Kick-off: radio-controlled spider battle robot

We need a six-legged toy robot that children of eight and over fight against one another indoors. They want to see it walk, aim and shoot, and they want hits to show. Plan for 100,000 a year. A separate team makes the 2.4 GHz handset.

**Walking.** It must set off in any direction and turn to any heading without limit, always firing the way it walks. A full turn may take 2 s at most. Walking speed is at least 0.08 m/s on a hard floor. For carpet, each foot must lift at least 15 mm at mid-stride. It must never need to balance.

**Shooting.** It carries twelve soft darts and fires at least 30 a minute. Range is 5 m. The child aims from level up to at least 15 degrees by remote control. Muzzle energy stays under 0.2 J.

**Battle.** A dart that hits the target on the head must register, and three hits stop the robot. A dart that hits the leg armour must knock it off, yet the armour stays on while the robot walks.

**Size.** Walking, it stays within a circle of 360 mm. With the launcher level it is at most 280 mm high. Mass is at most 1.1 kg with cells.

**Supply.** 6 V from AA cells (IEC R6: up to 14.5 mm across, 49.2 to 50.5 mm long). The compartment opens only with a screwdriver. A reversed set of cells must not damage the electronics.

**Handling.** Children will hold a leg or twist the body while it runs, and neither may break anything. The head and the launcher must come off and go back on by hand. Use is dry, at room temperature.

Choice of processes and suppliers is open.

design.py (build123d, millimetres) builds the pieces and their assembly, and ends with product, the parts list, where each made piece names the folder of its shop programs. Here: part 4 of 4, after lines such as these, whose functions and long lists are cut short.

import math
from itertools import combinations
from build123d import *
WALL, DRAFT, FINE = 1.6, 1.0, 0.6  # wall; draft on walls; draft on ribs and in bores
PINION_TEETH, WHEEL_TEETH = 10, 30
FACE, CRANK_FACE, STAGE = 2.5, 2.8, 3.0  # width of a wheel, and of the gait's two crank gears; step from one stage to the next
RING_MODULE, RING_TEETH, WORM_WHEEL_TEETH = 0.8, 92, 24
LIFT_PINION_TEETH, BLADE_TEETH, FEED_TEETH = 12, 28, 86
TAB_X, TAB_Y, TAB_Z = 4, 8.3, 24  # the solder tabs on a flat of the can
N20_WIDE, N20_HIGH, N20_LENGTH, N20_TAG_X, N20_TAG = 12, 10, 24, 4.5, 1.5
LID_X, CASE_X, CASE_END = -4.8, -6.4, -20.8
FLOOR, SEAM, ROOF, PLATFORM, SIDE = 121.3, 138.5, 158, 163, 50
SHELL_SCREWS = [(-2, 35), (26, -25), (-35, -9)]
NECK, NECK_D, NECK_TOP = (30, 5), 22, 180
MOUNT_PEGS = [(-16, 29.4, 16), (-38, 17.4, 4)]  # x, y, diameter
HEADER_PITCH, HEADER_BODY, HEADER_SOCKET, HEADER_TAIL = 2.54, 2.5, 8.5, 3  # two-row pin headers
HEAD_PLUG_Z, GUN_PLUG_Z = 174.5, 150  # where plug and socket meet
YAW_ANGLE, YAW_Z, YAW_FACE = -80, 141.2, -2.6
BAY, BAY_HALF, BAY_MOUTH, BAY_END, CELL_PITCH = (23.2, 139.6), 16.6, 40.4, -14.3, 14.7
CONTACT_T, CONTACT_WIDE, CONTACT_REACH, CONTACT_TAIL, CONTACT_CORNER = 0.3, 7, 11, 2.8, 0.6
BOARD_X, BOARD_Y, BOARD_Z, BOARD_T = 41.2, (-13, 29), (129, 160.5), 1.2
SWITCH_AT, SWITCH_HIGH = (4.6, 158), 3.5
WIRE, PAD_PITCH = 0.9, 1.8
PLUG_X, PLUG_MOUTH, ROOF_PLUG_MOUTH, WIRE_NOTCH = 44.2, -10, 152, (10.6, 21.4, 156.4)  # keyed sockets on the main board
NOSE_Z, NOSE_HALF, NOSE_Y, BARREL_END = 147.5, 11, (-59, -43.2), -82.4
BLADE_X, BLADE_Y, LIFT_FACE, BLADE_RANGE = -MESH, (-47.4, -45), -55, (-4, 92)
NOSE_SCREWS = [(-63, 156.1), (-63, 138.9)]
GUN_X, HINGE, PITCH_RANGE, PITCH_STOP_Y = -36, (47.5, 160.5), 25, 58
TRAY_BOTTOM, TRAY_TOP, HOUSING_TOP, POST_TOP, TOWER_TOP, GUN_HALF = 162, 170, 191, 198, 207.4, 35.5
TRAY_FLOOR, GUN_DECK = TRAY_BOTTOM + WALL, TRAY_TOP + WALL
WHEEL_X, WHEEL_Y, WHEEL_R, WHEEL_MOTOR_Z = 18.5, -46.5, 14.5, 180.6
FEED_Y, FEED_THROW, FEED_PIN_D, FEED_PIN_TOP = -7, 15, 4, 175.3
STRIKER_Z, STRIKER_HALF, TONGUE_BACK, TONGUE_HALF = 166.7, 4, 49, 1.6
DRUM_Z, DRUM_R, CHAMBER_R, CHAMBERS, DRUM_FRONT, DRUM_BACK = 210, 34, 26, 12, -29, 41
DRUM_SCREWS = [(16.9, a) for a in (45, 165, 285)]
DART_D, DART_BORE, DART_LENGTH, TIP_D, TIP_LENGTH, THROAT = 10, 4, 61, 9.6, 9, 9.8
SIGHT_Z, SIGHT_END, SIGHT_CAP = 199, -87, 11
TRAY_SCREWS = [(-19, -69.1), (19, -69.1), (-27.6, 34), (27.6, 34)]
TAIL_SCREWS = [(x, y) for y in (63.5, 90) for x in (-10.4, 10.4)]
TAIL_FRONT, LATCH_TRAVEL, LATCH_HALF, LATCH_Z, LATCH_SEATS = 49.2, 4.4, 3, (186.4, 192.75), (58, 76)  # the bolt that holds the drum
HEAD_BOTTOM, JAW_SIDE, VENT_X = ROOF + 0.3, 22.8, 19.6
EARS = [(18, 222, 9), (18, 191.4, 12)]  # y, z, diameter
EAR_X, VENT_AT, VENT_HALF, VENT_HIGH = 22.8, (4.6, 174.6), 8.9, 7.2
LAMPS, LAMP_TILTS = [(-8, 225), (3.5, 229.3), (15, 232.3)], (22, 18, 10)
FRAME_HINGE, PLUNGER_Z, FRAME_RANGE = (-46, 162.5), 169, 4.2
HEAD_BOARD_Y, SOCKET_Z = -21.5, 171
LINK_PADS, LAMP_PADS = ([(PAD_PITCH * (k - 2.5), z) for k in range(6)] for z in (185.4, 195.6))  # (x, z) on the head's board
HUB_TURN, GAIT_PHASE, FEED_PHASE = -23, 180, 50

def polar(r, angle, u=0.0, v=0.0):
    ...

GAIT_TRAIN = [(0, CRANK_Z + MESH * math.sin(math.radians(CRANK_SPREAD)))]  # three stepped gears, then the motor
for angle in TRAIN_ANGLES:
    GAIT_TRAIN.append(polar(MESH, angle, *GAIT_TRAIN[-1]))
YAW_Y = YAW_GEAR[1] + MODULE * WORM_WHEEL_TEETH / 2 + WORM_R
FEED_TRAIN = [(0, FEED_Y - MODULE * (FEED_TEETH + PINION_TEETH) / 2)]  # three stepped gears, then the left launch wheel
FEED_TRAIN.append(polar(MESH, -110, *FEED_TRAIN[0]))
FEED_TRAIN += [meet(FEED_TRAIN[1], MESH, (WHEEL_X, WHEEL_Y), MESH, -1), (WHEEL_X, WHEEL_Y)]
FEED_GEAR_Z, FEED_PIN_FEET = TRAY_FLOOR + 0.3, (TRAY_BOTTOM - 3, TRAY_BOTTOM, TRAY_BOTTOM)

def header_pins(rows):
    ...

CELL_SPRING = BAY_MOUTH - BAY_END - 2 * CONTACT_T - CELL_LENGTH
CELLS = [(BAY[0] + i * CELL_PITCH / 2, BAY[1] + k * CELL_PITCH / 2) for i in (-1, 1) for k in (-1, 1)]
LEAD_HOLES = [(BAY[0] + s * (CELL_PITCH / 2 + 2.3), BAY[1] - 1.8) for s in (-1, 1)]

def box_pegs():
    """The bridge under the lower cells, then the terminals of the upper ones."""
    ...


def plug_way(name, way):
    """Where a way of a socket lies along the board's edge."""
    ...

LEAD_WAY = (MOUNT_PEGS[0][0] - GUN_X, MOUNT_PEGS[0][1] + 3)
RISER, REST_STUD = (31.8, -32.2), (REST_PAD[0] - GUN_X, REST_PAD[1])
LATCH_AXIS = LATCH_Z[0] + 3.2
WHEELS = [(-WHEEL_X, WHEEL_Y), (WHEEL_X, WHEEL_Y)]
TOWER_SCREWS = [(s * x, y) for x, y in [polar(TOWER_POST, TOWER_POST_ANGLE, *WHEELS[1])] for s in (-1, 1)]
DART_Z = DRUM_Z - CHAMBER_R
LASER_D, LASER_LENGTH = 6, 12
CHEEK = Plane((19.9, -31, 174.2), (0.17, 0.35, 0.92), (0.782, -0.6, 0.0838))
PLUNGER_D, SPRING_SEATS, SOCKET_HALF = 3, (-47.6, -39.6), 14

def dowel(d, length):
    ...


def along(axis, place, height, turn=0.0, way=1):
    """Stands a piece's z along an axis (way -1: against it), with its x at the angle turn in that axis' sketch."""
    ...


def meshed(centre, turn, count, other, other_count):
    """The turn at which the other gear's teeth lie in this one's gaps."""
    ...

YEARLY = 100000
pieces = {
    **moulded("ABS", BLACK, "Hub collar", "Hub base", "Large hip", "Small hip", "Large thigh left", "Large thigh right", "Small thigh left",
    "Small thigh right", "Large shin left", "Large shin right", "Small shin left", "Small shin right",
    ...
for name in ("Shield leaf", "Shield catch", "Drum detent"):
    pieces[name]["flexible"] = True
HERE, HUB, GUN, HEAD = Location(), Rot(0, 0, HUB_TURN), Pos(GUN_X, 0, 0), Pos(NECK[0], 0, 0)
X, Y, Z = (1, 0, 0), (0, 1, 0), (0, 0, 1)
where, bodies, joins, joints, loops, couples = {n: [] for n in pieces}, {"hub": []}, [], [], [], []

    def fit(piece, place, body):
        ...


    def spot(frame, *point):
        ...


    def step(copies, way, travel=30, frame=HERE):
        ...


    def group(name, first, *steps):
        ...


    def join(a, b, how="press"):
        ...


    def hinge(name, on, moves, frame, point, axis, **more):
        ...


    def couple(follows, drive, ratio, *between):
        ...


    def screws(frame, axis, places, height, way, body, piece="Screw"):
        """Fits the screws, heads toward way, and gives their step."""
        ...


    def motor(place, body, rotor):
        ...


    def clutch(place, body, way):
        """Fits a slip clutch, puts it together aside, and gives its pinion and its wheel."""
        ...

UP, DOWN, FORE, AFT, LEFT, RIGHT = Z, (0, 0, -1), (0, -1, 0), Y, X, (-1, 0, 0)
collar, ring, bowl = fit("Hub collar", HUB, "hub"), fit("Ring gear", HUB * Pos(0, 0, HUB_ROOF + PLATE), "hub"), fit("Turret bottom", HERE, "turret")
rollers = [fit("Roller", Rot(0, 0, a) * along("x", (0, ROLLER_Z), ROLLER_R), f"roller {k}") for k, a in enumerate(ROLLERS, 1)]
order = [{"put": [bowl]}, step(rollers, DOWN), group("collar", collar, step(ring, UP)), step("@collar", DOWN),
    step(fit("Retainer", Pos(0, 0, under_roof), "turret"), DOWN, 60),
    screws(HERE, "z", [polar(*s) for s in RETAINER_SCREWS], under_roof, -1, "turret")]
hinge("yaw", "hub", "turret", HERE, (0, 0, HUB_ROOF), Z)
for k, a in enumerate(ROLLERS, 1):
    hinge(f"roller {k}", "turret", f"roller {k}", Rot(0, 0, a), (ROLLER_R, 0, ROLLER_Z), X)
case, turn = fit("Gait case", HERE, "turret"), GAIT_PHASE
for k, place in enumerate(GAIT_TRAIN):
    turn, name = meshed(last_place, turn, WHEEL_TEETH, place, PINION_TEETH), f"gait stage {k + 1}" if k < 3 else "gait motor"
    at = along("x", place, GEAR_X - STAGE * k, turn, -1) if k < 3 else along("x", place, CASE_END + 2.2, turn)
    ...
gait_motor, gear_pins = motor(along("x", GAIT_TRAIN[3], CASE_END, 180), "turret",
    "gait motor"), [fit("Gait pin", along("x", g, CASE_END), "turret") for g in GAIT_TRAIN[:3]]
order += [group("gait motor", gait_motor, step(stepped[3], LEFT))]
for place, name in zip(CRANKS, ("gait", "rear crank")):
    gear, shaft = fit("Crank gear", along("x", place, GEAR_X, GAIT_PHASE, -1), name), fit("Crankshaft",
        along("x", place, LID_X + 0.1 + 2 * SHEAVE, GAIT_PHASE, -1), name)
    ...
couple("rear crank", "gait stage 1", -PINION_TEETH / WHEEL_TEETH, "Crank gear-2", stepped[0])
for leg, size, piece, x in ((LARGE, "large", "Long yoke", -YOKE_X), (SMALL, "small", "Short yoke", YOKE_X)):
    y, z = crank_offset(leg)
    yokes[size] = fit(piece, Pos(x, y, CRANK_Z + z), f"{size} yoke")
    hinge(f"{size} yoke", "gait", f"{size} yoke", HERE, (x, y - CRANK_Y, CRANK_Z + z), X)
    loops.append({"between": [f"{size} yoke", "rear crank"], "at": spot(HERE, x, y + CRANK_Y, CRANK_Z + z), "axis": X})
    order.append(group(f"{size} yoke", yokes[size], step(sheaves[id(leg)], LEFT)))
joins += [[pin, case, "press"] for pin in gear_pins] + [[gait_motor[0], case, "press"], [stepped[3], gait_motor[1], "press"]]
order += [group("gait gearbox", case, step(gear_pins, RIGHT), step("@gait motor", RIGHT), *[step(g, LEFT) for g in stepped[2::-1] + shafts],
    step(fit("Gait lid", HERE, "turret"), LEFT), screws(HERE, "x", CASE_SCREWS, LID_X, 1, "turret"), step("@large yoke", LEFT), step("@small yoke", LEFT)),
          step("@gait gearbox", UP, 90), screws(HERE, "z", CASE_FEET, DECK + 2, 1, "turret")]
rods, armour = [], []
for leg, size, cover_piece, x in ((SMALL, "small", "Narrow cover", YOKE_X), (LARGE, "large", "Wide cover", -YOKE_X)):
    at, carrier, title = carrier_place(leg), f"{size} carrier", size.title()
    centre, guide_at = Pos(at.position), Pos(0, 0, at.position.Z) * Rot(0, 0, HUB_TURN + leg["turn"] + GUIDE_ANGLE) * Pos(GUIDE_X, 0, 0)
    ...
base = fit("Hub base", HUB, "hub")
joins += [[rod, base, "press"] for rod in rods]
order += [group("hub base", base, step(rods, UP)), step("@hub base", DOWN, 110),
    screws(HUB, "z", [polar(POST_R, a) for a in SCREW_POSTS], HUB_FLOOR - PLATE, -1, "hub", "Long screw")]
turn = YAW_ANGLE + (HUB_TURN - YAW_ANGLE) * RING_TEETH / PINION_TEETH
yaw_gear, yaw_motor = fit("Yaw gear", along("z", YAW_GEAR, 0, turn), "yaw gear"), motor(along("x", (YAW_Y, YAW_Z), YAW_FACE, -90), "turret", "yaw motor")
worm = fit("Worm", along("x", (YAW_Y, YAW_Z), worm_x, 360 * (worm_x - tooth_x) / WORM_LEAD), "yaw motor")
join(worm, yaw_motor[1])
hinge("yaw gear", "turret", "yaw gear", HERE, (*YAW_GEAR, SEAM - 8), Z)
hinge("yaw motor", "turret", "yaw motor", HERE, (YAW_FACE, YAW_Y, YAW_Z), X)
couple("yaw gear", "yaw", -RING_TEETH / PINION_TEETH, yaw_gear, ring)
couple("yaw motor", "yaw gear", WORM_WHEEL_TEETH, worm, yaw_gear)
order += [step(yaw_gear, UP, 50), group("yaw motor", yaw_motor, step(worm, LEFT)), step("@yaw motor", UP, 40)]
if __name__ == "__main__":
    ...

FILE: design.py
    # ---- Cells, board and roof
    box, door, board = fit("Battery box", HERE, "turret"), fit("Battery door", HERE, "turret"), fit("Main board", along("x", (BOARD_Y[0], BOARD_Z[0]), BOARD_X),
        "turret")
    far = [fit("Bridge contact", along("y", box_pegs()[0], BAY_END), "turret")] + [fit("Terminal contact", along("y", p, BAY_END, 90), "turret")
        for p in box_pegs()[1:]]
    near = [fit("Bridge contact", along("y", p, BAY_MOUTH, 90, -1), "turret") for p in box_pegs()[1:]]
    cells, sprung, cell_springs = [], [], []
    for k, (p, plate) in enumerate(zip(CELLS, (near[0], far[1], far[0], near[1]))):
        at = along("y", p, BAY_END + CONTACT_T, 90, 1) if plate in far else along("y", p, BAY_MOUTH - CONTACT_T, 90, -1)
        cells.append(fit("Cell", at * Pos(0, 0, CELL_SPRING), "turret"))
        spring = fit("Cell spring", at, "turret")
        join(spring, plate, "solder")
        cell_springs.append({"copy": spring, "from": ["turret", spot(at, 0, 0, 0)], "to": ["turret", spot(at, 0, 0, CELL_SPRING)]})
        order.append(group(f"contact {k + 1}", plate, step(spring, Z, 20, at)))
        sprung.append(f"@contact {k + 1}")
    switch_at = along("x", SWITCH_AT, BOARD_X + BOARD_T)
    switch = [fit("Switch", switch_at, "turret"), fit("Switch knob", switch_at * Pos(1, 0, 0), "switch")]
    joints.append({"name": "power switch", "type": "slide", "on": "turret", "moves": "switch", "at": spot(switch_at, 1, 0, 3), "axis": FORE, "range": [0, 2]})
    joins += [[box, c, "stake"] for c in far] + [[door, c, "stake"] for c in near] + [[switch[0], board, "solder"]]
    roof, slider = fit("Turret top", HERE, "turret"), fit("Switch slider", switch_at * Pos(1, 0, 0), "switch")
    gun_plug_at, head_plug_at = along("z", MOUNT_PEGS[0][:2], GUN_PLUG_Z, 0, -1), Pos(*NECK, HEAD_PLUG_Z)
    gun_plug, gun_socket = fit("Launcher plug", gun_plug_at, "turret"), fit("Launcher socket", gun_plug_at * Pos(0, 0, 0.1), "turret")
    head_plug, head_socket = fit("Head plug", head_plug_at, "turret"), fit("Head socket", head_plug_at * Pos(0, 0, 0.1), "turret")
    joins += [[slider, switch[1], "press"], [gun_socket, bowl, "glue"], [head_plug, roof, "glue"]]
    order += [step(gun_socket, UP), group("battery box", box, *[step(c, AFT, 70) for c in (*sprung[1:3], far[2])]), step("@battery box", UP, 50),
        group("main board", board, step(switch, LEFT)), step("@main board", UP, 50)]

    # ---- Elevator: gear motor, pinion, blade
    noses, turn = [fit(f"Nose {hand}", HERE, "turret") for hand in ("right", "left")], meshed((BLADE_X, NOSE_Z), 0, BLADE_TEETH, (0, NOSE_Z), LIFT_PINION_TEETH)
    blade, blade_pin = fit("Blade", Pos(BLADE_X, 0, NOSE_Z), "blade"), fit("Blade pin", along("y", (BLADE_X, NOSE_Z), NOSE_Y[1], 0, -1), "turret")
    lift_motor = [fit("Gear motor", along("y", (0, NOSE_Z), LIFT_FACE), "turret"),
        fit("Gear motor shaft", along("y", (0, NOSE_Z), LIFT_FACE, turn), "lift motor")]
    lift_pinion = fit("Lift pinion", along("y", (0, NOSE_Z), LIFT_FACE + 2.2, turn), "lift motor")
    joins += [[blade_pin, noses[0], "press"], [lift_pinion, lift_motor[1], "press"]]
    hinge("elevator", "turret", "blade", HERE, (BLADE_X, BLADE_Y[0], NOSE_Z), Y, range=list(BLADE_RANGE))  # just beyond each end it meets the nose, at the driver's limit of 0.15 N m
    hinge("lift motor", "turret", "lift motor", HERE, (0, LIFT_FACE, NOSE_Z), Y)
    couple("lift motor", "elevator", -BLADE_TEETH / LIFT_PINION_TEETH, lift_pinion, blade)
    order += [group("lift motor", lift_motor, step(lift_pinion, AFT)),
        group("elevator", noses[0], step(blade, LEFT, 70), step(blade_pin, FORE), step("@lift motor", LEFT), step(noses[1], LEFT),
        screws(HERE, "x", NOSE_SCREWS[:1], 2, 1, "turret"), screws(HERE, "x", NOSE_SCREWS[1:], -2, -1, "turret"))]
    order += [group("roof", roof, step(head_plug, UP), step("@elevator", DOWN)), step("@roof", UP, 50),
        screws(HERE, "z", SHELL_SCREWS, SEAM + 2, 1, "turret", "Long screw"), step(slider, LEFT),
              step(cells, AFT, 70), group("battery door", door, *[step(c, FORE) for c in sprung[::3]]), step("@battery door", AFT, 20),
              screws(HERE, "y", [BAY], BAY_MOUTH + WALL, 1, "turret", "Long screw")]

    # ---- Launcher: the left wheel's motor also turns the feed crank
    tray, cover, tower, mount = fit("Launcher tray", GUN, "launcher"), fit("Launcher cover", GUN, "launcher"), fit("Motor tower", GUN,
        "launcher"), fit("Launcher mount", HERE, "turret")
    hinge("pitch", "turret", "launcher", GUN, (0, *HINGE), RIGHT, range=[0, PITCH_RANGE])  # the blade lifts it by 19 degrees, a hand by the rest
    crank, feed_pins = fit("Feed crank", GUN * along("z", (0, FEED_Y), 0, FEED_PHASE),
        "feed"), [fit("Feed pin", GUN * Pos(*g, z), "launcher") for g, z in zip(FEED_TRAIN, FEED_PIN_FEET)]
    hinge("feed", "launcher", "feed", GUN, (0, FEED_Y, FEED_GEAR_Z), Z)
    last, turn, feed_gears = ((0, FEED_Y), "feed", crank, FEED_TEETH), FEED_PHASE, []
    for k, place in enumerate(FEED_TRAIN):
        turn, name = meshed(last[0], turn, last[3], place, PINION_TEETH), f"feed stage {k + 1}" if k < 3 else "left wheel"
        at = GUN * along("z", place, FEED_GEAR_Z + STAGE * k if k < 3 else 0, turn)
        gears = clutch(at, name, UP) if k == 1 else [fit("Feed gear" if k < 3 else "Launch wheel", at, name)]
        feed_gears.append(f"@{name} clutch" if k == 1 else gears[0])
        hinge(name, "launcher", name, GUN, (*place, FEED_GEAR_Z + STAGE * k + 2), Z)
        couple(name, last[1], -last[3] / PINION_TEETH, gears[0], last[2])
        last = (place, name, gears[-1], WHEEL_TEETH)
    wheels = [fit("Launch wheel", GUN * Pos(*WHEELS[0]), "right wheel"), feed_gears[3]]
    hinge("right wheel", "launcher", "right wheel", GUN, (*WHEELS[0], WHEEL_MOTOR_Z), DOWN)
    wheel_motors = [motor(GUN * along("z", w, WHEEL_MOTOR_Z, 180, -1), "launcher", f"{hand} wheel") for w, hand in zip(WHEELS, ("right", "left"))]
    pin_x, pin_y = polar(FEED_THROW, 90 + FEED_PHASE, 0, FEED_Y)
    striker = fit("Striker", GUN * Pos(0, pin_y - FEED_Y - FEED_THROW, 0), "striker")
    joints.append({"name": "striker", "type": "slide", "on": "launcher", "moves": "striker", "at": spot(GUN, 0, 40, STRIKER_Z + 1), "axis": FORE})
    loops.append({"between": ["striker", "feed"], "at": spot(GUN, pin_x, pin_y, STRIKER_Z + 1), "axis": Z, "type": "slot", "along": X})
    AXIS = GUN * Pos(0, 0, DRUM_Z)
    drum, face, drum_ring, detent = fit("Drum", AXIS, "drum"), fit("Drum face", AXIS, "drum"), fit("Drum ring", AXIS, "drum"), fit("Drum detent", GUN,
        "launcher")
    hinge("drum", "launcher", "drum", AXIS, (0, 8, 0), Y, holds_by=[detent, drum])
    latch, latch_spring = fit("Drum latch", GUN, "latch"), fit("Latch spring", GUN * along("y", (0, LATCH_AXIS), LATCH_SEATS[0]), "launcher")
    joints.append({"name": "drum latch", "type": "slide", "on": "launcher", "moves": "latch", "at": spot(GUN, 0, TAIL_FRONT + 4, LATCH_AXIS), "axis": AFT,
        "range": [0, LATCH_TRAVEL]})
    darts = []
    for k in range(CHAMBERS):
        at, body = AXIS * along("y", polar(CHAMBER_R, -90 + 360 * k / CHAMBERS), DRUM_BACK - 0.05 - DART_LENGTH, 0, -1), "dart" if k == 0 else "drum"
        foam, tip = fit("Dart body", at * Pos(0, 0, -DART_LENGTH), body), fit("Dart tip", at, body)
        joins += [[tip, foam, "glue"]] + [[foam, drum, "press"]] * (k != 0)
        darts.append(group(f"dart {k + 1}", foam, step(tip, FORE)))
    joints.append({"name": "dart", "type": "slide", "on": "drum", "moves": "dart", "at": spot(AXIS, 0, 8, -CHAMBER_R), "axis": FORE, "range": [0, 130],
        "comes_out": True, "holds_by": ["Dart body-1", drum]})
    sight, sight_cap, laser = fit("Sight tube", GUN, "launcher"), fit("Sight cap", GUN * Pos(0, 0, SIGHT_Z), "launcher"), fit("Laser",
        GUN * along("y", (0, SIGHT_Z), SIGHT_END - SIGHT_CAP + 2), "launcher")
    hinge_pin = fit("Hinge pin", GUN * along("x", HINGE, -15), "turret")
    joins += [[p, tray, "press"] for p in feed_pins] + [[w, m[1], "press"] for w, m in zip(wheels, wheel_motors)]
    joins += [[sight, tower, "glue"], [sight_cap, sight, "glue"], [laser, sight_cap, "glue"], [face, drum, "glue"], [detent, cover, "stake"]]
    joins += [[hinge_pin, mount, "press"], [gun_plug, mount, "glue"], [mount, roof, "snap"]]
    order += [*darts, group("drum", drum, step(face, FORE, 40), step(drum_ring, AFT),
        screws(AXIS, "y", [polar(*s) for s in DRUM_SCREWS], DRUM_BACK + 1.4, 1, "drum"), *[step(f"@dart {k + 1}", FORE, 90) for k in range(CHAMBERS)]),
              group("wheel housing", cover, *[step(m, UP, 40) for m in wheel_motors], step(wheels, DOWN), step(detent, UP)),
              group("sight cap", sight_cap, step(laser, AFT)), group("tower", tower, step(sight, FORE), step("@sight cap", FORE)),
              group("mount", mount, step(gun_plug, DOWN)), group("latch", latch, step(latch_spring, AFT)),
              group("striker box", fit("Striker cover", GUN, "launcher"), step("@latch", DOWN)),
              group("launcher", tray, step(feed_pins, DOWN), step(crank, UP), *[step(g, UP) for g in feed_gears[:3]], step(striker, UP),
              step("@wheel housing", UP), screws(GUN, "z", TRAY_SCREWS, GUN_DECK, 1, "launcher"),
                    step("@tower", UP), screws(GUN, "z", TOWER_SCREWS, POST_TOP + WALL, 1, "launcher"), step("@striker box", UP, 40),
                    screws(GUN, "z", TAIL_SCREWS, TRAY_TOP + WALL, 1, "launcher"), step("@mount", DOWN), step(hinge_pin, RIGHT, 60),
                    {"put": ["@drum"], "path": [[0, LATCH_TRAVEL / 2, 0], [0, 0, 80]], "aside": {latch: [0, LATCH_TRAVEL, 0]}})]

    # ---- Head
    halves, frame = [fit(f"Head {hand}", HEAD, "turret") for hand in ("right", "left")], fit("Target frame", HEAD, "target")
    head_board, spring = fit("Head board", HEAD * along("y", (0, PLUNGER_Z), HEAD_BOARD_Y + BOARD_T, 0, -1), "turret"), fit("Frame spring",
        HEAD * along("y", (0, PLUNGER_Z), SPRING_SEATS[0]), "turret")
    lamps, visor, trim_steps = [fit("Lamp", HEAD * Pos(0, y, z - 4.8), "turret") for y, z in LAMPS], fit("Visor", HEAD, "turret"), []
    socket, lens = fit("Neck socket", Pos(*NECK), "turret"), fit("Eye lens", HEAD, "turret")
    hinge("target", "turret", "target", HEAD, (0, *FRAME_HINGE), RIGHT, range=[0, FRAME_RANGE])  # ends where the switch bottoms, 0.25 in; a harder hit bends frame and board until the tab meets the mouth guard at 7 degrees
    for side, half in zip((-1, 1), halves):
        cheek = Plane(*[(v.X * side, v.Y, v.Z) for v in (CHEEK.origin, CHEEK.x_dir, CHEEK.z_dir)])
        ears = [fit(piece, HEAD * along("x", (y, z), side * EAR_X, 0, side), "turret") for piece, (y, z, d) in zip(("Small ear", "Large ear"), EARS)]
        vent, bar = fit("Vent", HEAD * along("x", VENT_AT, side * VENT_X, 0, side), "turret"), fit("Cheek bar", HEAD * Location(cheek), "turret")
        joins += [[glued, half, "glue"] for glued in (*ears, vent, bar)]
        trim_steps += [step(ears + [vent, bar], (side, 0, 0), 20)]
    joins += [[glued, halves[0], "glue"] for glued in (visor, head_socket, *lamps)] + [[lens, visor, "glue"], [socket, roof, "snap"]]
    order += [group("target", frame, step(spring, AFT)), group("face", visor, step(lens, AFT)),
        group("head", halves[0], step(lamps + [socket, head_socket], LEFT), step(["@face", head_board], LEFT, 50), step("@target", LEFT), step(halves[1], LEFT),
        screws(HEAD, "x", [e[:2] for e in EARS], 2, 1, "turret"), *trim_steps), step("@head", UP, 90), step("@launcher", UP, 90), *armour]

    # Supply: four AA cells, 6 V, through a 3 A plug, a 2.6 A resettable fuse and a MOSFET against reversed cells. The slide switch feeds only the 3.3 V
    # regulator (0.1 A; behind a diode and 100 uF) for radio, controller, laser and head; without that rail every motor's inputs are held low.
    # Gait and yaw motors (stall 1.6 A each) hang on bridges of 4 A transistors, the pair of wheel motors (stall 3.2 A) on one of 5.7 A, each over a
    # shunt. The controller starts one at a time, pulses it at 20 kHz so that it takes 1 A at most, and cuts a motor that takes over 0.8 A for a second.
    # The elevator's (stall 0.2 A) has a DRV8213 that chops at 0.13 A, and runs 3 s at most. Laser (20 mA): a transistor from 3.3 V.
    # Every lead ends in a keyed plug of its own size on the main board: cells, yaw, gait, launcher (four cores, with a slack loop in the tray for the
    # pitch) and roof (elevator, and six cores to the head for 3.3 V, ground, three life lamps and the hit switch). The roof's leads lie in service
    # loops, so that its plug is reached with the roof 45 mm up. The cells' leads are 22 AWG, the rest 26 AWG.
    cables = []

    def wire(colour, *points, d=WIRE):
        """points: (x, y, z), with a direction if one is given; those in the launcher begin with its name."""
        through = [["launcher", spot(GUN, *p[1:4]), *p[4:]] if p[0] == "launcher" else ["turret", spot(HERE, *p[:3]), *p[3:]] for p in points]
        cables.append({"d": d, "finish": f"{colour} plastic", "through": through})

    def core(side, *points):
        """One core of a pair: each point is followed by the axis along which the two lie side by side."""
        shifted = lambda p: tuple(v + side * 0.55 * (a == p[-1]) for v, a in zip(p[-4:-1], "xyz"))
        return [(*p[:-4], *shifted(p)) for p in points]

    def off_board(plug, way):
        z = plug_way(plug, way)
        low = min(z, 150 + 0.7 * (z - 150))
        return [(PLUG_X, PLUG_MOUTH, z, FORE), (43.4, -14.2, low + 0.2 * (z - low)), (40.4, -17.6, low, RIGHT)]

    def off_roof_plug(way):
        """Up, and through the board's notch."""
        y = plug_way("roof", way)
        return [(PLUG_X, y, ROOF_PLUG_MOUTH, UP), (BOARD_X - 0.4, y, 158.8, RIGHT)]

    def trunk(n):
        """Round the battery box, over the worm and the cranks, to behind the gait gearbox."""
        return [(28, -17.6, 142.4 + 3 * n, "z"),
            *[(x, y, z + 2.2 * n, "z") for x, y,
            z in ((14, -17.6, 146.8), (6.4, -17.3, 147), (2.6, -12, 146.4), (2.6, 10, 135.4), (1.4, 19, 133.6), (-4, 22.6, 133.3))]]

    def to_socket(side, s):
        """Ends on a tail of the launcher's socket; s picks the row."""
        (x, y, _), z = MOUNT_PEGS[0], GUN_PLUG_Z - 0.1 - HEADER_SOCKET - HEADER_TAIL
        return [(-7.5, 27.4 + side * 1.1, z + 0.5 + 1.7 * s), (-11.5, y + side * HEADER_PITCH / 2, z + 0.3 + 1.3 * s),
            (x + s * HEADER_PITCH / 2 + 0.3, y + side * HEADER_PITCH / 2, z + 0.7 + 0.7 * s)]

    def from_plug(side, s):
        """Up the mount's peg, round the slack loop, along the tray's side, up the duct and along the tower's channel; s keeps the two pairs apart."""
        (x, y, _), t = MOUNT_PEGS[0], 0.55 * s
        (duct_x, duct_y), channel = RISER, HOUSING_TOP + 1.3
        inside = [(LEAD_WAY[0] + t, LEAD_WAY[1], 162.6, "y"), (16.6 + t, 32.8, 167, "z"), (11.4 + t, 30.6, 167, "z"), (10.8 + t, 25.4, 167, "z"),
            (15, 21.4 + t, 167, "z"), (23, 17.4 + t, 167, "z"), (30 + t, 8, 166.8, "z"), (30.8 + t, -7, 166.8, "z"), (duct_x + t, -22, 166.4, "z"),
            (duct_x + t, -28.4, 166.2, "z"), *[(duct_x + t, duct_y, z, "y") for z in (168.8, 171.4, 187, HOUSING_TOP - 1)],
            *[(x, duct_y, channel + t, "y") for x in (duct_x - 2.6, duct_x - 5, 13, 10)]]
        return [(x + s * HEADER_PITCH / 2, y + side * HEADER_PITCH / 2, GUN_PLUG_Z + HEADER_BODY + HEADER_TAIL, UP),
            *core(side, *[("launcher", *p) for p in inside])]

    for k, (side, colour) in enumerate(((-1, "black"), (1, "red"))):
        hole, gait_tab, tab_y, tab_z = LEAD_HOLES[k], GAIT_TRAIN[3], WHEEL_Y + TAB_Y, WHEEL_MOTOR_Z + TAB_Z
        wire(colour, *off_board("cells", k)[:3 - 2 * k], *[(26, -19.2, 134.4)] * (1 - k), (hole[0] + 4, -19.2, hole[1] - 0.6, RIGHT), (hole[0], -15.4, hole[1], AFT),
            (hole[0], BAY_END, hole[1], AFT), d=1.3)
        wire(colour, *off_board("yaw", 2 * k), *core(side, *trunk(0), (-20, 22.4, 132.6, "z"), (-26.8, 15, 132.4, "z"), (-27, 0, 133.4, "z")),
            (YAW_FACE - TAB_Z, YAW_Y + TAB_Y + 5, YAW_Z + side * TAB_X - 0.8), (YAW_FACE - TAB_Z, YAW_Y + TAB_Y, YAW_Z + side * TAB_X))
        wire(colour, *off_board("gait", k), *core(side, *trunk(1), (-22, 22.6, 135, "z"), (-34, 16, 134.4, "z")),
            (CASE_END - TAB_Z + 4, gait_tab[0] + side * TAB_X + 1, 135.4), (CASE_END - TAB_Z, gait_tab[0] + side * TAB_X, gait_tab[1] - TAB_Y))
        wire(colour, *off_board("launcher", k), *core(side, *trunk(2)), *to_socket(side, -1))
        wire(colour, *from_plug(side, -1), ("launcher", 7 + side * 0.55, -34, 196), ("launcher", 8.6 + k, -37.6, 200.6 - k),
            ("launcher", WHEEL_X + side * TAB_X, tab_y + 0.4, tab_z - 0.4))
        wire(colour, ("launcher", WHEEL_X + side * TAB_X, tab_y + 0.4, tab_z), ("launcher", 9, -37.4 + 0.4 * k, 204.4 - 1.4 * k),
            ("launcher", -9, -37.4 + 0.4 * k, 204.4 - 1.4 * k), ("launcher", -WHEEL_X - side * TAB_X, tab_y + 0.4, tab_z))
        wire(colour, *off_board("launcher", 2 + k), *core(side, *trunk(3)), *to_socket(side, 1))
        wire(colour, *from_plug(side, 1),
            *core(side, *[("launcher", *p, "x")
            for p in ((4, -36, 195.4), (2, -43, SIGHT_Z), (0, -54, SIGHT_Z), (0, SIGHT_END - SIGHT_CAP + 2 + LASER_LENGTH, SIGHT_Z))]))
        loop = [(38, 6, 158.4), (39.6, -9, 157), (38.4, -16, 152.4), (35, -19.6, 147), (33.6, -22.6, 139), (32.6, -21, 133), (26, -20, 130), (19, -22, 134),
            (17, -25, 143), (12, -24, 151), (3.4, -25.6, 152.5), (0, -32, 152.5), (0.3, -40, 152.5), (1.2, -42.6, 152.5), (3.4, -44.7, 152.5), (6, -47, 151.6), (7, -51, NOSE_Z + 0.6),
            (7.3, -57, NOSE_Z), (7.3, -70, NOSE_Z), (7, -78.6, NOSE_Z)]
        tag = (-side * N20_TAG_X, LIFT_FACE - N20_LENGTH - N20_TAG + 0.2, NOSE_Z + side * 1.1)
        wire(colour, *off_roof_plug(k), *core(side, *[(*p, "z") for p in loop]), *[(3.4, tag[1] - 0.1, NOSE_Z + 1.9)] * k, tag)
    for k, (link, lamp_pad, (pin_x, pin_y)) in enumerate(zip(LINK_PADS, LAMP_PADS, header_pins(3))):
        lane, back, (lamp_y, lamp_z), leg = k - 2.5, HEAD_BOARD_Y + BOARD_T, LAMPS[k // 2], NECK[0] + 2.5 * (k % 2 - 0.5)
        pin, tail = (NECK[0] + pin_x, NECK[1] + pin_y), HEAD_PLUG_Z + 0.1 + HEADER_SOCKET + HEADER_TAIL
        wire("yellow", *off_roof_plug(2 + k), (31, 25 + lane, 158.8, RIGHT), (19 - lane, 14, 158.8, FORE), (19 - lane, 0, 158.8, FORE), (26, -8 - lane, 158.8, LEFT),
            (32.4 + lane, -1, 159.4, AFT), (pin[0], pin[1] - 0.6, 165), (*pin, HEAD_PLUG_Z - HEADER_BODY - HEADER_TAIL, UP))
        wire("yellow", (*pin, tail, UP), (NECK[0] + 0.7 * link[0], pin[1] - 5, tail + 5.6 + 0.4 * pin_y, FORE), (NECK[0] + link[0], -15, link[1] + 0.4, FORE),
            (NECK[0] + link[0], back, link[1], FORE))
        wire("yellow", (NECK[0] + lamp_pad[0], back, lamp_pad[1], AFT), (NECK[0] + lamp_pad[0], lamp_y - 3, 205 + 2 * (k // 2)),
            (leg, lamp_y, lamp_z - 8.6, UP))

    solid = {n: globals()["make_" + p.get("folder", n.lower().replace(" ", "_"))]() if not n.endswith((" pin", " rod")) else dowel(*map(int,
        p["bought"].split()[-1].split("x"))) for n, p in pieces.items()}
    assembly = Compound(children=[
        *[place * solid["Hub collar"] for place in where["Hub collar"]],  # Hub collar
        *[place * solid["Hub base"] for place in where["Hub base"]],  # Hub base
        *[place * solid["Large hip"] for place in where["Large hip"]],  # Large hip
        *[place * solid["Small hip"] for place in where["Small hip"]],  # Small hip
        *[place * solid["Large thigh left"] for place in where["Large thigh left"]],  # Large thigh left
        *[place * solid["Large thigh right"] for place in where["Large thigh right"]],  # Large thigh right
        *[place * solid["Small thigh left"] for place in where["Small thigh left"]],  # Small thigh left
        *[place * solid["Small thigh right"] for place in where["Small thigh right"]],  # Small thigh right
        *[place * solid["Large shin left"] for place in where["Large shin left"]],  # Large shin left
        *[place * solid["Large shin right"] for place in where["Large shin right"]],  # Large shin right
        *[place * solid["Small shin left"] for place in where["Small shin left"]],  # Small shin left
        *[place * solid["Small shin right"] for place in where["Small shin right"]],  # Small shin right
        *[place * solid["Gait case"] for place in where["Gait case"]],  # Gait case
        *[place * solid["Gait lid"] for place in where["Gait lid"]],  # Gait lid
        *[place * solid["Turret bottom"] for place in where["Turret bottom"]],  # Turret bottom
        *[place * solid["Turret top"] for place in where["Turret top"]],  # Turret top
        *[place * solid["Battery box"] for place in where["Battery box"]],  # Battery box
        *[place * solid["Battery door"] for place in where["Battery door"]],  # Battery door
        *[place * solid["Nose left"] for place in where["Nose left"]],  # Nose left
        *[place * solid["Nose right"] for place in where["Nose right"]],  # Nose right
        *[place * solid["Launcher mount"] for place in where["Launcher mount"]],  # Launcher mount
        *[place * solid["Launcher tray"] for place in where["Launcher tray"]],  # Launcher tray
        *[place * solid["Launcher cover"] for place in where["Launcher cover"]],  # Launcher cover
        *[place * solid["Motor tower"] for place in where["Motor tower"]],  # Motor tower
        *[place * solid["Sight tube"] for place in where["Sight tube"]],  # Sight tube
        *[place * solid["Sight cap"] for place in where["Sight cap"]],  # Sight cap
        *[place * solid["Striker cover"] for place in where["Striker cover"]],  # Striker cover
        *[place * solid["Drum"] for place in where["Drum"]],  # Drum
        *[place * solid["Drum face"] for place in where["Drum face"]],  # Drum face
        *[place * solid["Drum ring"] for place in where["Drum ring"]],  # Drum ring
        *[place * solid["Neck socket"] for place in where["Neck socket"]],  # Neck socket
        *[place * solid["Switch slider"] for place in where["Switch slider"]],  # Switch slider
        *[place * solid["Wide cover"] for place in where["Wide cover"]],  # Wide cover
        *[place * solid["Narrow cover"] for place in where["Narrow cover"]],  # Narrow cover
        *[place * solid["Shield"] for place in where["Shield"]],  # Shield
        *[place * solid["Head left"] for place in where["Head left"]],  # Head left
        *[place * solid["Head right"] for place in where["Head right"]],  # Head right
        *[place * solid["Visor"] for place in where["Visor"]],  # Visor
        *[place * solid["Eye lens"] for place in where["Eye lens"]],  # Eye lens
        *[place * solid["Small ear"] for place in where["Small ear"]],  # Small ear
        *[place * solid["Large ear"] for place in where["Large ear"]],  # Large ear
        *[place * solid["Vent"] for place in where["Vent"]],  # Vent
        *[place * solid["Cheek bar"] for place in where["Cheek bar"]],  # Cheek bar
        *[place * solid["Target frame"] for place in where["Target frame"]],  # Target frame
        *[place * solid["Blade"] for place in where["Blade"]],  # Blade
        *[place * solid["Shield catch"] for place in where["Shield catch"]],  # Shield catch
        *[place * solid["Shield leaf"] for place in where["Shield leaf"]],  # Shield leaf
        *[place * solid["Drum detent"] for place in where["Drum detent"]],  # Drum detent
        *[place * solid["Retainer"] for place in where["Retainer"]],  # Retainer
        *[place * solid["Knee link"] for place in where["Knee link"]],  # Knee link
        *[place * solid["Striker"] for place in where["Striker"]],  # Striker
        *[place * solid["Swivel"] for place in where["Swivel"]],  # Swivel
        *[place * solid["Guide shoe"] for place in where["Guide shoe"]],  # Guide shoe
        *[place * solid["Short yoke"] for place in where["Short yoke"]],  # Short yoke
        *[place * solid["Long yoke"] for place in where["Long yoke"]],  # Long yoke
        *[place * solid["Launch wheel"] for place in where["Launch wheel"]],  # Launch wheel
        *[place * solid["Ring gear"] for place in where["Ring gear"]],  # Ring gear
        *[place * solid["Stepped gear"] for place in where["Stepped gear"]],  # Stepped gear
        *[place * solid["Worm"] for place in where["Worm"]],  # Worm
        *[place * solid["Carrier top"] for place in where["Carrier top"]],  # Carrier top
        *[place * solid["Carrier bottom"] for place in where["Carrier bottom"]],  # Carrier bottom
        *[place * solid["Feed crank"] for place in where["Feed crank"]],  # Feed crank
        *[place * solid["Motor pinion"] for place in where["Motor pinion"]],  # Motor pinion
        *[place * solid["Crank gear"] for place in where["Crank gear"]],  # Crank gear
        *[place * solid["Eccentric"] for place in where["Eccentric"]],  # Eccentric
        *[place * solid["Yaw gear"] for place in where["Yaw gear"]],  # Yaw gear
        *[place * solid["Lift pinion"] for place in where["Lift pinion"]],  # Lift pinion
        *[place * solid["Dart tip"] for place in where["Dart tip"]],  # Dart tip
        *[place * solid["Dart body"] for place in where["Dart body"]],  # Dart body
        *[place * solid["Crankshaft"] for place in where["Crankshaft"]],  # Crankshaft
        *[place * solid["Bridge contact"] for place in where["Bridge contact"]],  # Bridge contact
        *[place * solid["Terminal contact"] for place in where["Terminal contact"]],  # Terminal contact
        *[place * solid["Frame spring"] for place in where["Frame spring"]],  # Frame spring
        *[place * solid["Main board"] for place in where["Main board"]],  # Main board
        *[place * solid["Head board"] for place in where["Head board"]],  # Head board
        *[place * solid["Feed gear"] for place in where["Feed gear"]],  # Feed gear
        *[place * solid["Roller"] for place in where["Roller"]],  # Roller
        *[place * solid["Crosshead"] for place in where["Crosshead"]],  # Crosshead
        *[place * solid["Clutch pinion"] for place in where["Clutch pinion"]],  # Clutch pinion
        *[place * solid["Clutch wheel"] for place in where["Clutch wheel"]],  # Clutch wheel
        *[place * solid["Drum latch"] for place in where["Drum latch"]],  # Drum latch
        *[place * solid["Latch spring"] for place in where["Latch spring"]],  # Latch spring
        *[place * solid["Cell spring"] for place in where["Cell spring"]],  # Cell spring
        *[place * solid["Screw"] for place in where["Screw"]],  # Screw
        *[place * solid["Long screw"] for place in where["Long screw"]],  # Long screw
        *[place * solid["Knee pin"] for place in where["Knee pin"]],  # Knee pin
        *[place * solid["Cross pin"] for place in where["Cross pin"]],  # Cross pin
        *[place * solid["Feed pin"] for place in where["Feed pin"]],  # Feed pin
        *[place * solid["Gait pin"] for place in where["Gait pin"]],  # Gait pin
        *[place * solid["Hip pin"] for place in where["Hip pin"]],  # Hip pin
        *[place * solid["Guide rod"] for place in where["Guide rod"]],  # Guide rod
        *[place * solid["Blade pin"] for place in where["Blade pin"]],  # Blade pin
        *[place * solid["Hinge pin"] for place in where["Hinge pin"]],  # Hinge pin
        *[place * solid["Head plug"] for place in where["Head plug"]],  # Head plug
        *[place * solid["Head socket"] for place in where["Head socket"]],  # Head socket
        *[place * solid["Launcher plug"] for place in where["Launcher plug"]],  # Launcher plug
        *[place * solid["Launcher socket"] for place in where["Launcher socket"]],  # Launcher socket
        *[place * solid["Cell"] for place in where["Cell"]],  # Cell
        *[place * solid["Lamp"] for place in where["Lamp"]],  # Lamp
        *[place * solid["Motor can"] for place in where["Motor can"]],  # Motor can
        *[place * solid["Motor shaft"] for place in where["Motor shaft"]],  # Motor shaft
        *[place * solid["Gear motor"] for place in where["Gear motor"]],  # Gear motor
        *[place * solid["Gear motor shaft"] for place in where["Gear motor shaft"]],  # Gear motor shaft
        *[place * solid["Laser"] for place in where["Laser"]],  # Laser
        *[place * solid["Switch"] for place in where["Switch"]],  # Switch
        *[place * solid["Switch knob"] for place in where["Switch knob"]],  # Switch knob
    ])

    GAIT_RATIO, YAW_RATIO, FEED_RATIO = (WHEEL_TEETH / PINION_TEETH) ** 4, RING_TEETH / PINION_TEETH * WORM_WHEEL_TEETH, (WHEEL_TEETH / PINION_TEETH) ** 3 * FEED_TEETH / PINION_TEETH
    RATED, PEAK, RPM = 0.002, 0.0045, 8000  # the 130 motor: N m rated and at the controller's limit of 1 A, and its speed at the rated torque

    def drive(joint, by, ratio, efficiency, rated=RATED, peak=PEAK, rpm=RPM, slips=math.inf):
        rated, peak = (round(min(torque * ratio * efficiency, slips), 4) for torque in (rated, peak))
        return {"joint": joint, "by": by, "rated": rated, "peak": peak, "speed": round(6 * rpm / ratio)}

    product = {
        "name": "Six-legged radio-controlled battle robot with dart launcher",
        "yearly": YEARLY,
        "pieces": pieces,
        "bodies": bodies,
        "joins": joins,
        "joints": joints,
        "loops": loops,
        "couples": couples,
        "followers": [{"joint": "pitch", "between": [tray, blade], "toward": -1}, {"joint": "drum", "between": [drum, crank], "pushed": True}],
        "stops": [{"joint": "target", "at": 0, "between": [frame, halves[0]]}, {"joint": "pitch", "at": PITCH_RANGE, "between": [tray, mount]},
        {"joint": "drum latch", "at": 0, "between": [latch, drum_ring]}, {"joint": "drum latch", "at": LATCH_TRAVEL, "between": [latch, tray]}],
        "bends": [[detent, drum]],
        "springs": [{"copy": spring, "from": ["target", spot(HEAD, 0, SPRING_SEATS[0], PLUNGER_Z)], "to": ["turret", spot(HEAD, 0, SPRING_SEATS[1], PLUNGER_Z)]},
        {"copy": latch_spring, "from": ["latch", spot(GUN, 0, LATCH_SEATS[0], LATCH_AXIS)], "to": ["launcher", spot(GUN, 0, LATCH_SEATS[1], LATCH_AXIS)]},
        *cell_springs],
        # The two wheel motors share one transistor; running together they have half its current each
        "drives": [drive("gait", gait_motor, GAIT_RATIO, 0.7, slips=0.33), drive("yaw", yaw_motor, YAW_RATIO, 0.3),
        drive("elevator", lift_motor, BLADE_TEETH / LIFT_PINION_TEETH, 0.9, 0.04, 0.07, 20),
                   drive("feed", wheel_motors[1], FEED_RATIO, 0.5, slips=0.3), drive("right wheel", wheel_motors[0], 1, 1, peak=RATED)],
        "tools": [{"on": cover, "at": spot(GUN, 0, -76, DART_Z), "payload_kg": 0.012}],
        "cables": cables,
        "order": order,
        "show": [{"move": {"gait": 180, "yaw": 0}, "seconds": 1.2, "steady": True}, {"move": {"gait": 360, "yaw": 45, "elevator": 90}, "seconds": 1.6},
        {"light": True, "seconds": 0.4},
                 {"move": {"feed": 10, "right wheel": 10}, "seconds": 0.2, "steady": True},
                 {"move": {"feed": 95, "dart": 21, "right wheel": 95}, "seconds": 0.6, "steady": True},
                 {"move": {"feed": 200, "dart": 130, "right wheel": 200}, "seconds": 0.5, "steady": True},
                 {"move": {"feed": 360, "right wheel": 360, "elevator": 0, "yaw": 0}, "seconds": 1.5}],
        "spec": {"size": [None, None, 254], "grams": 950, "volts": 6},
    }
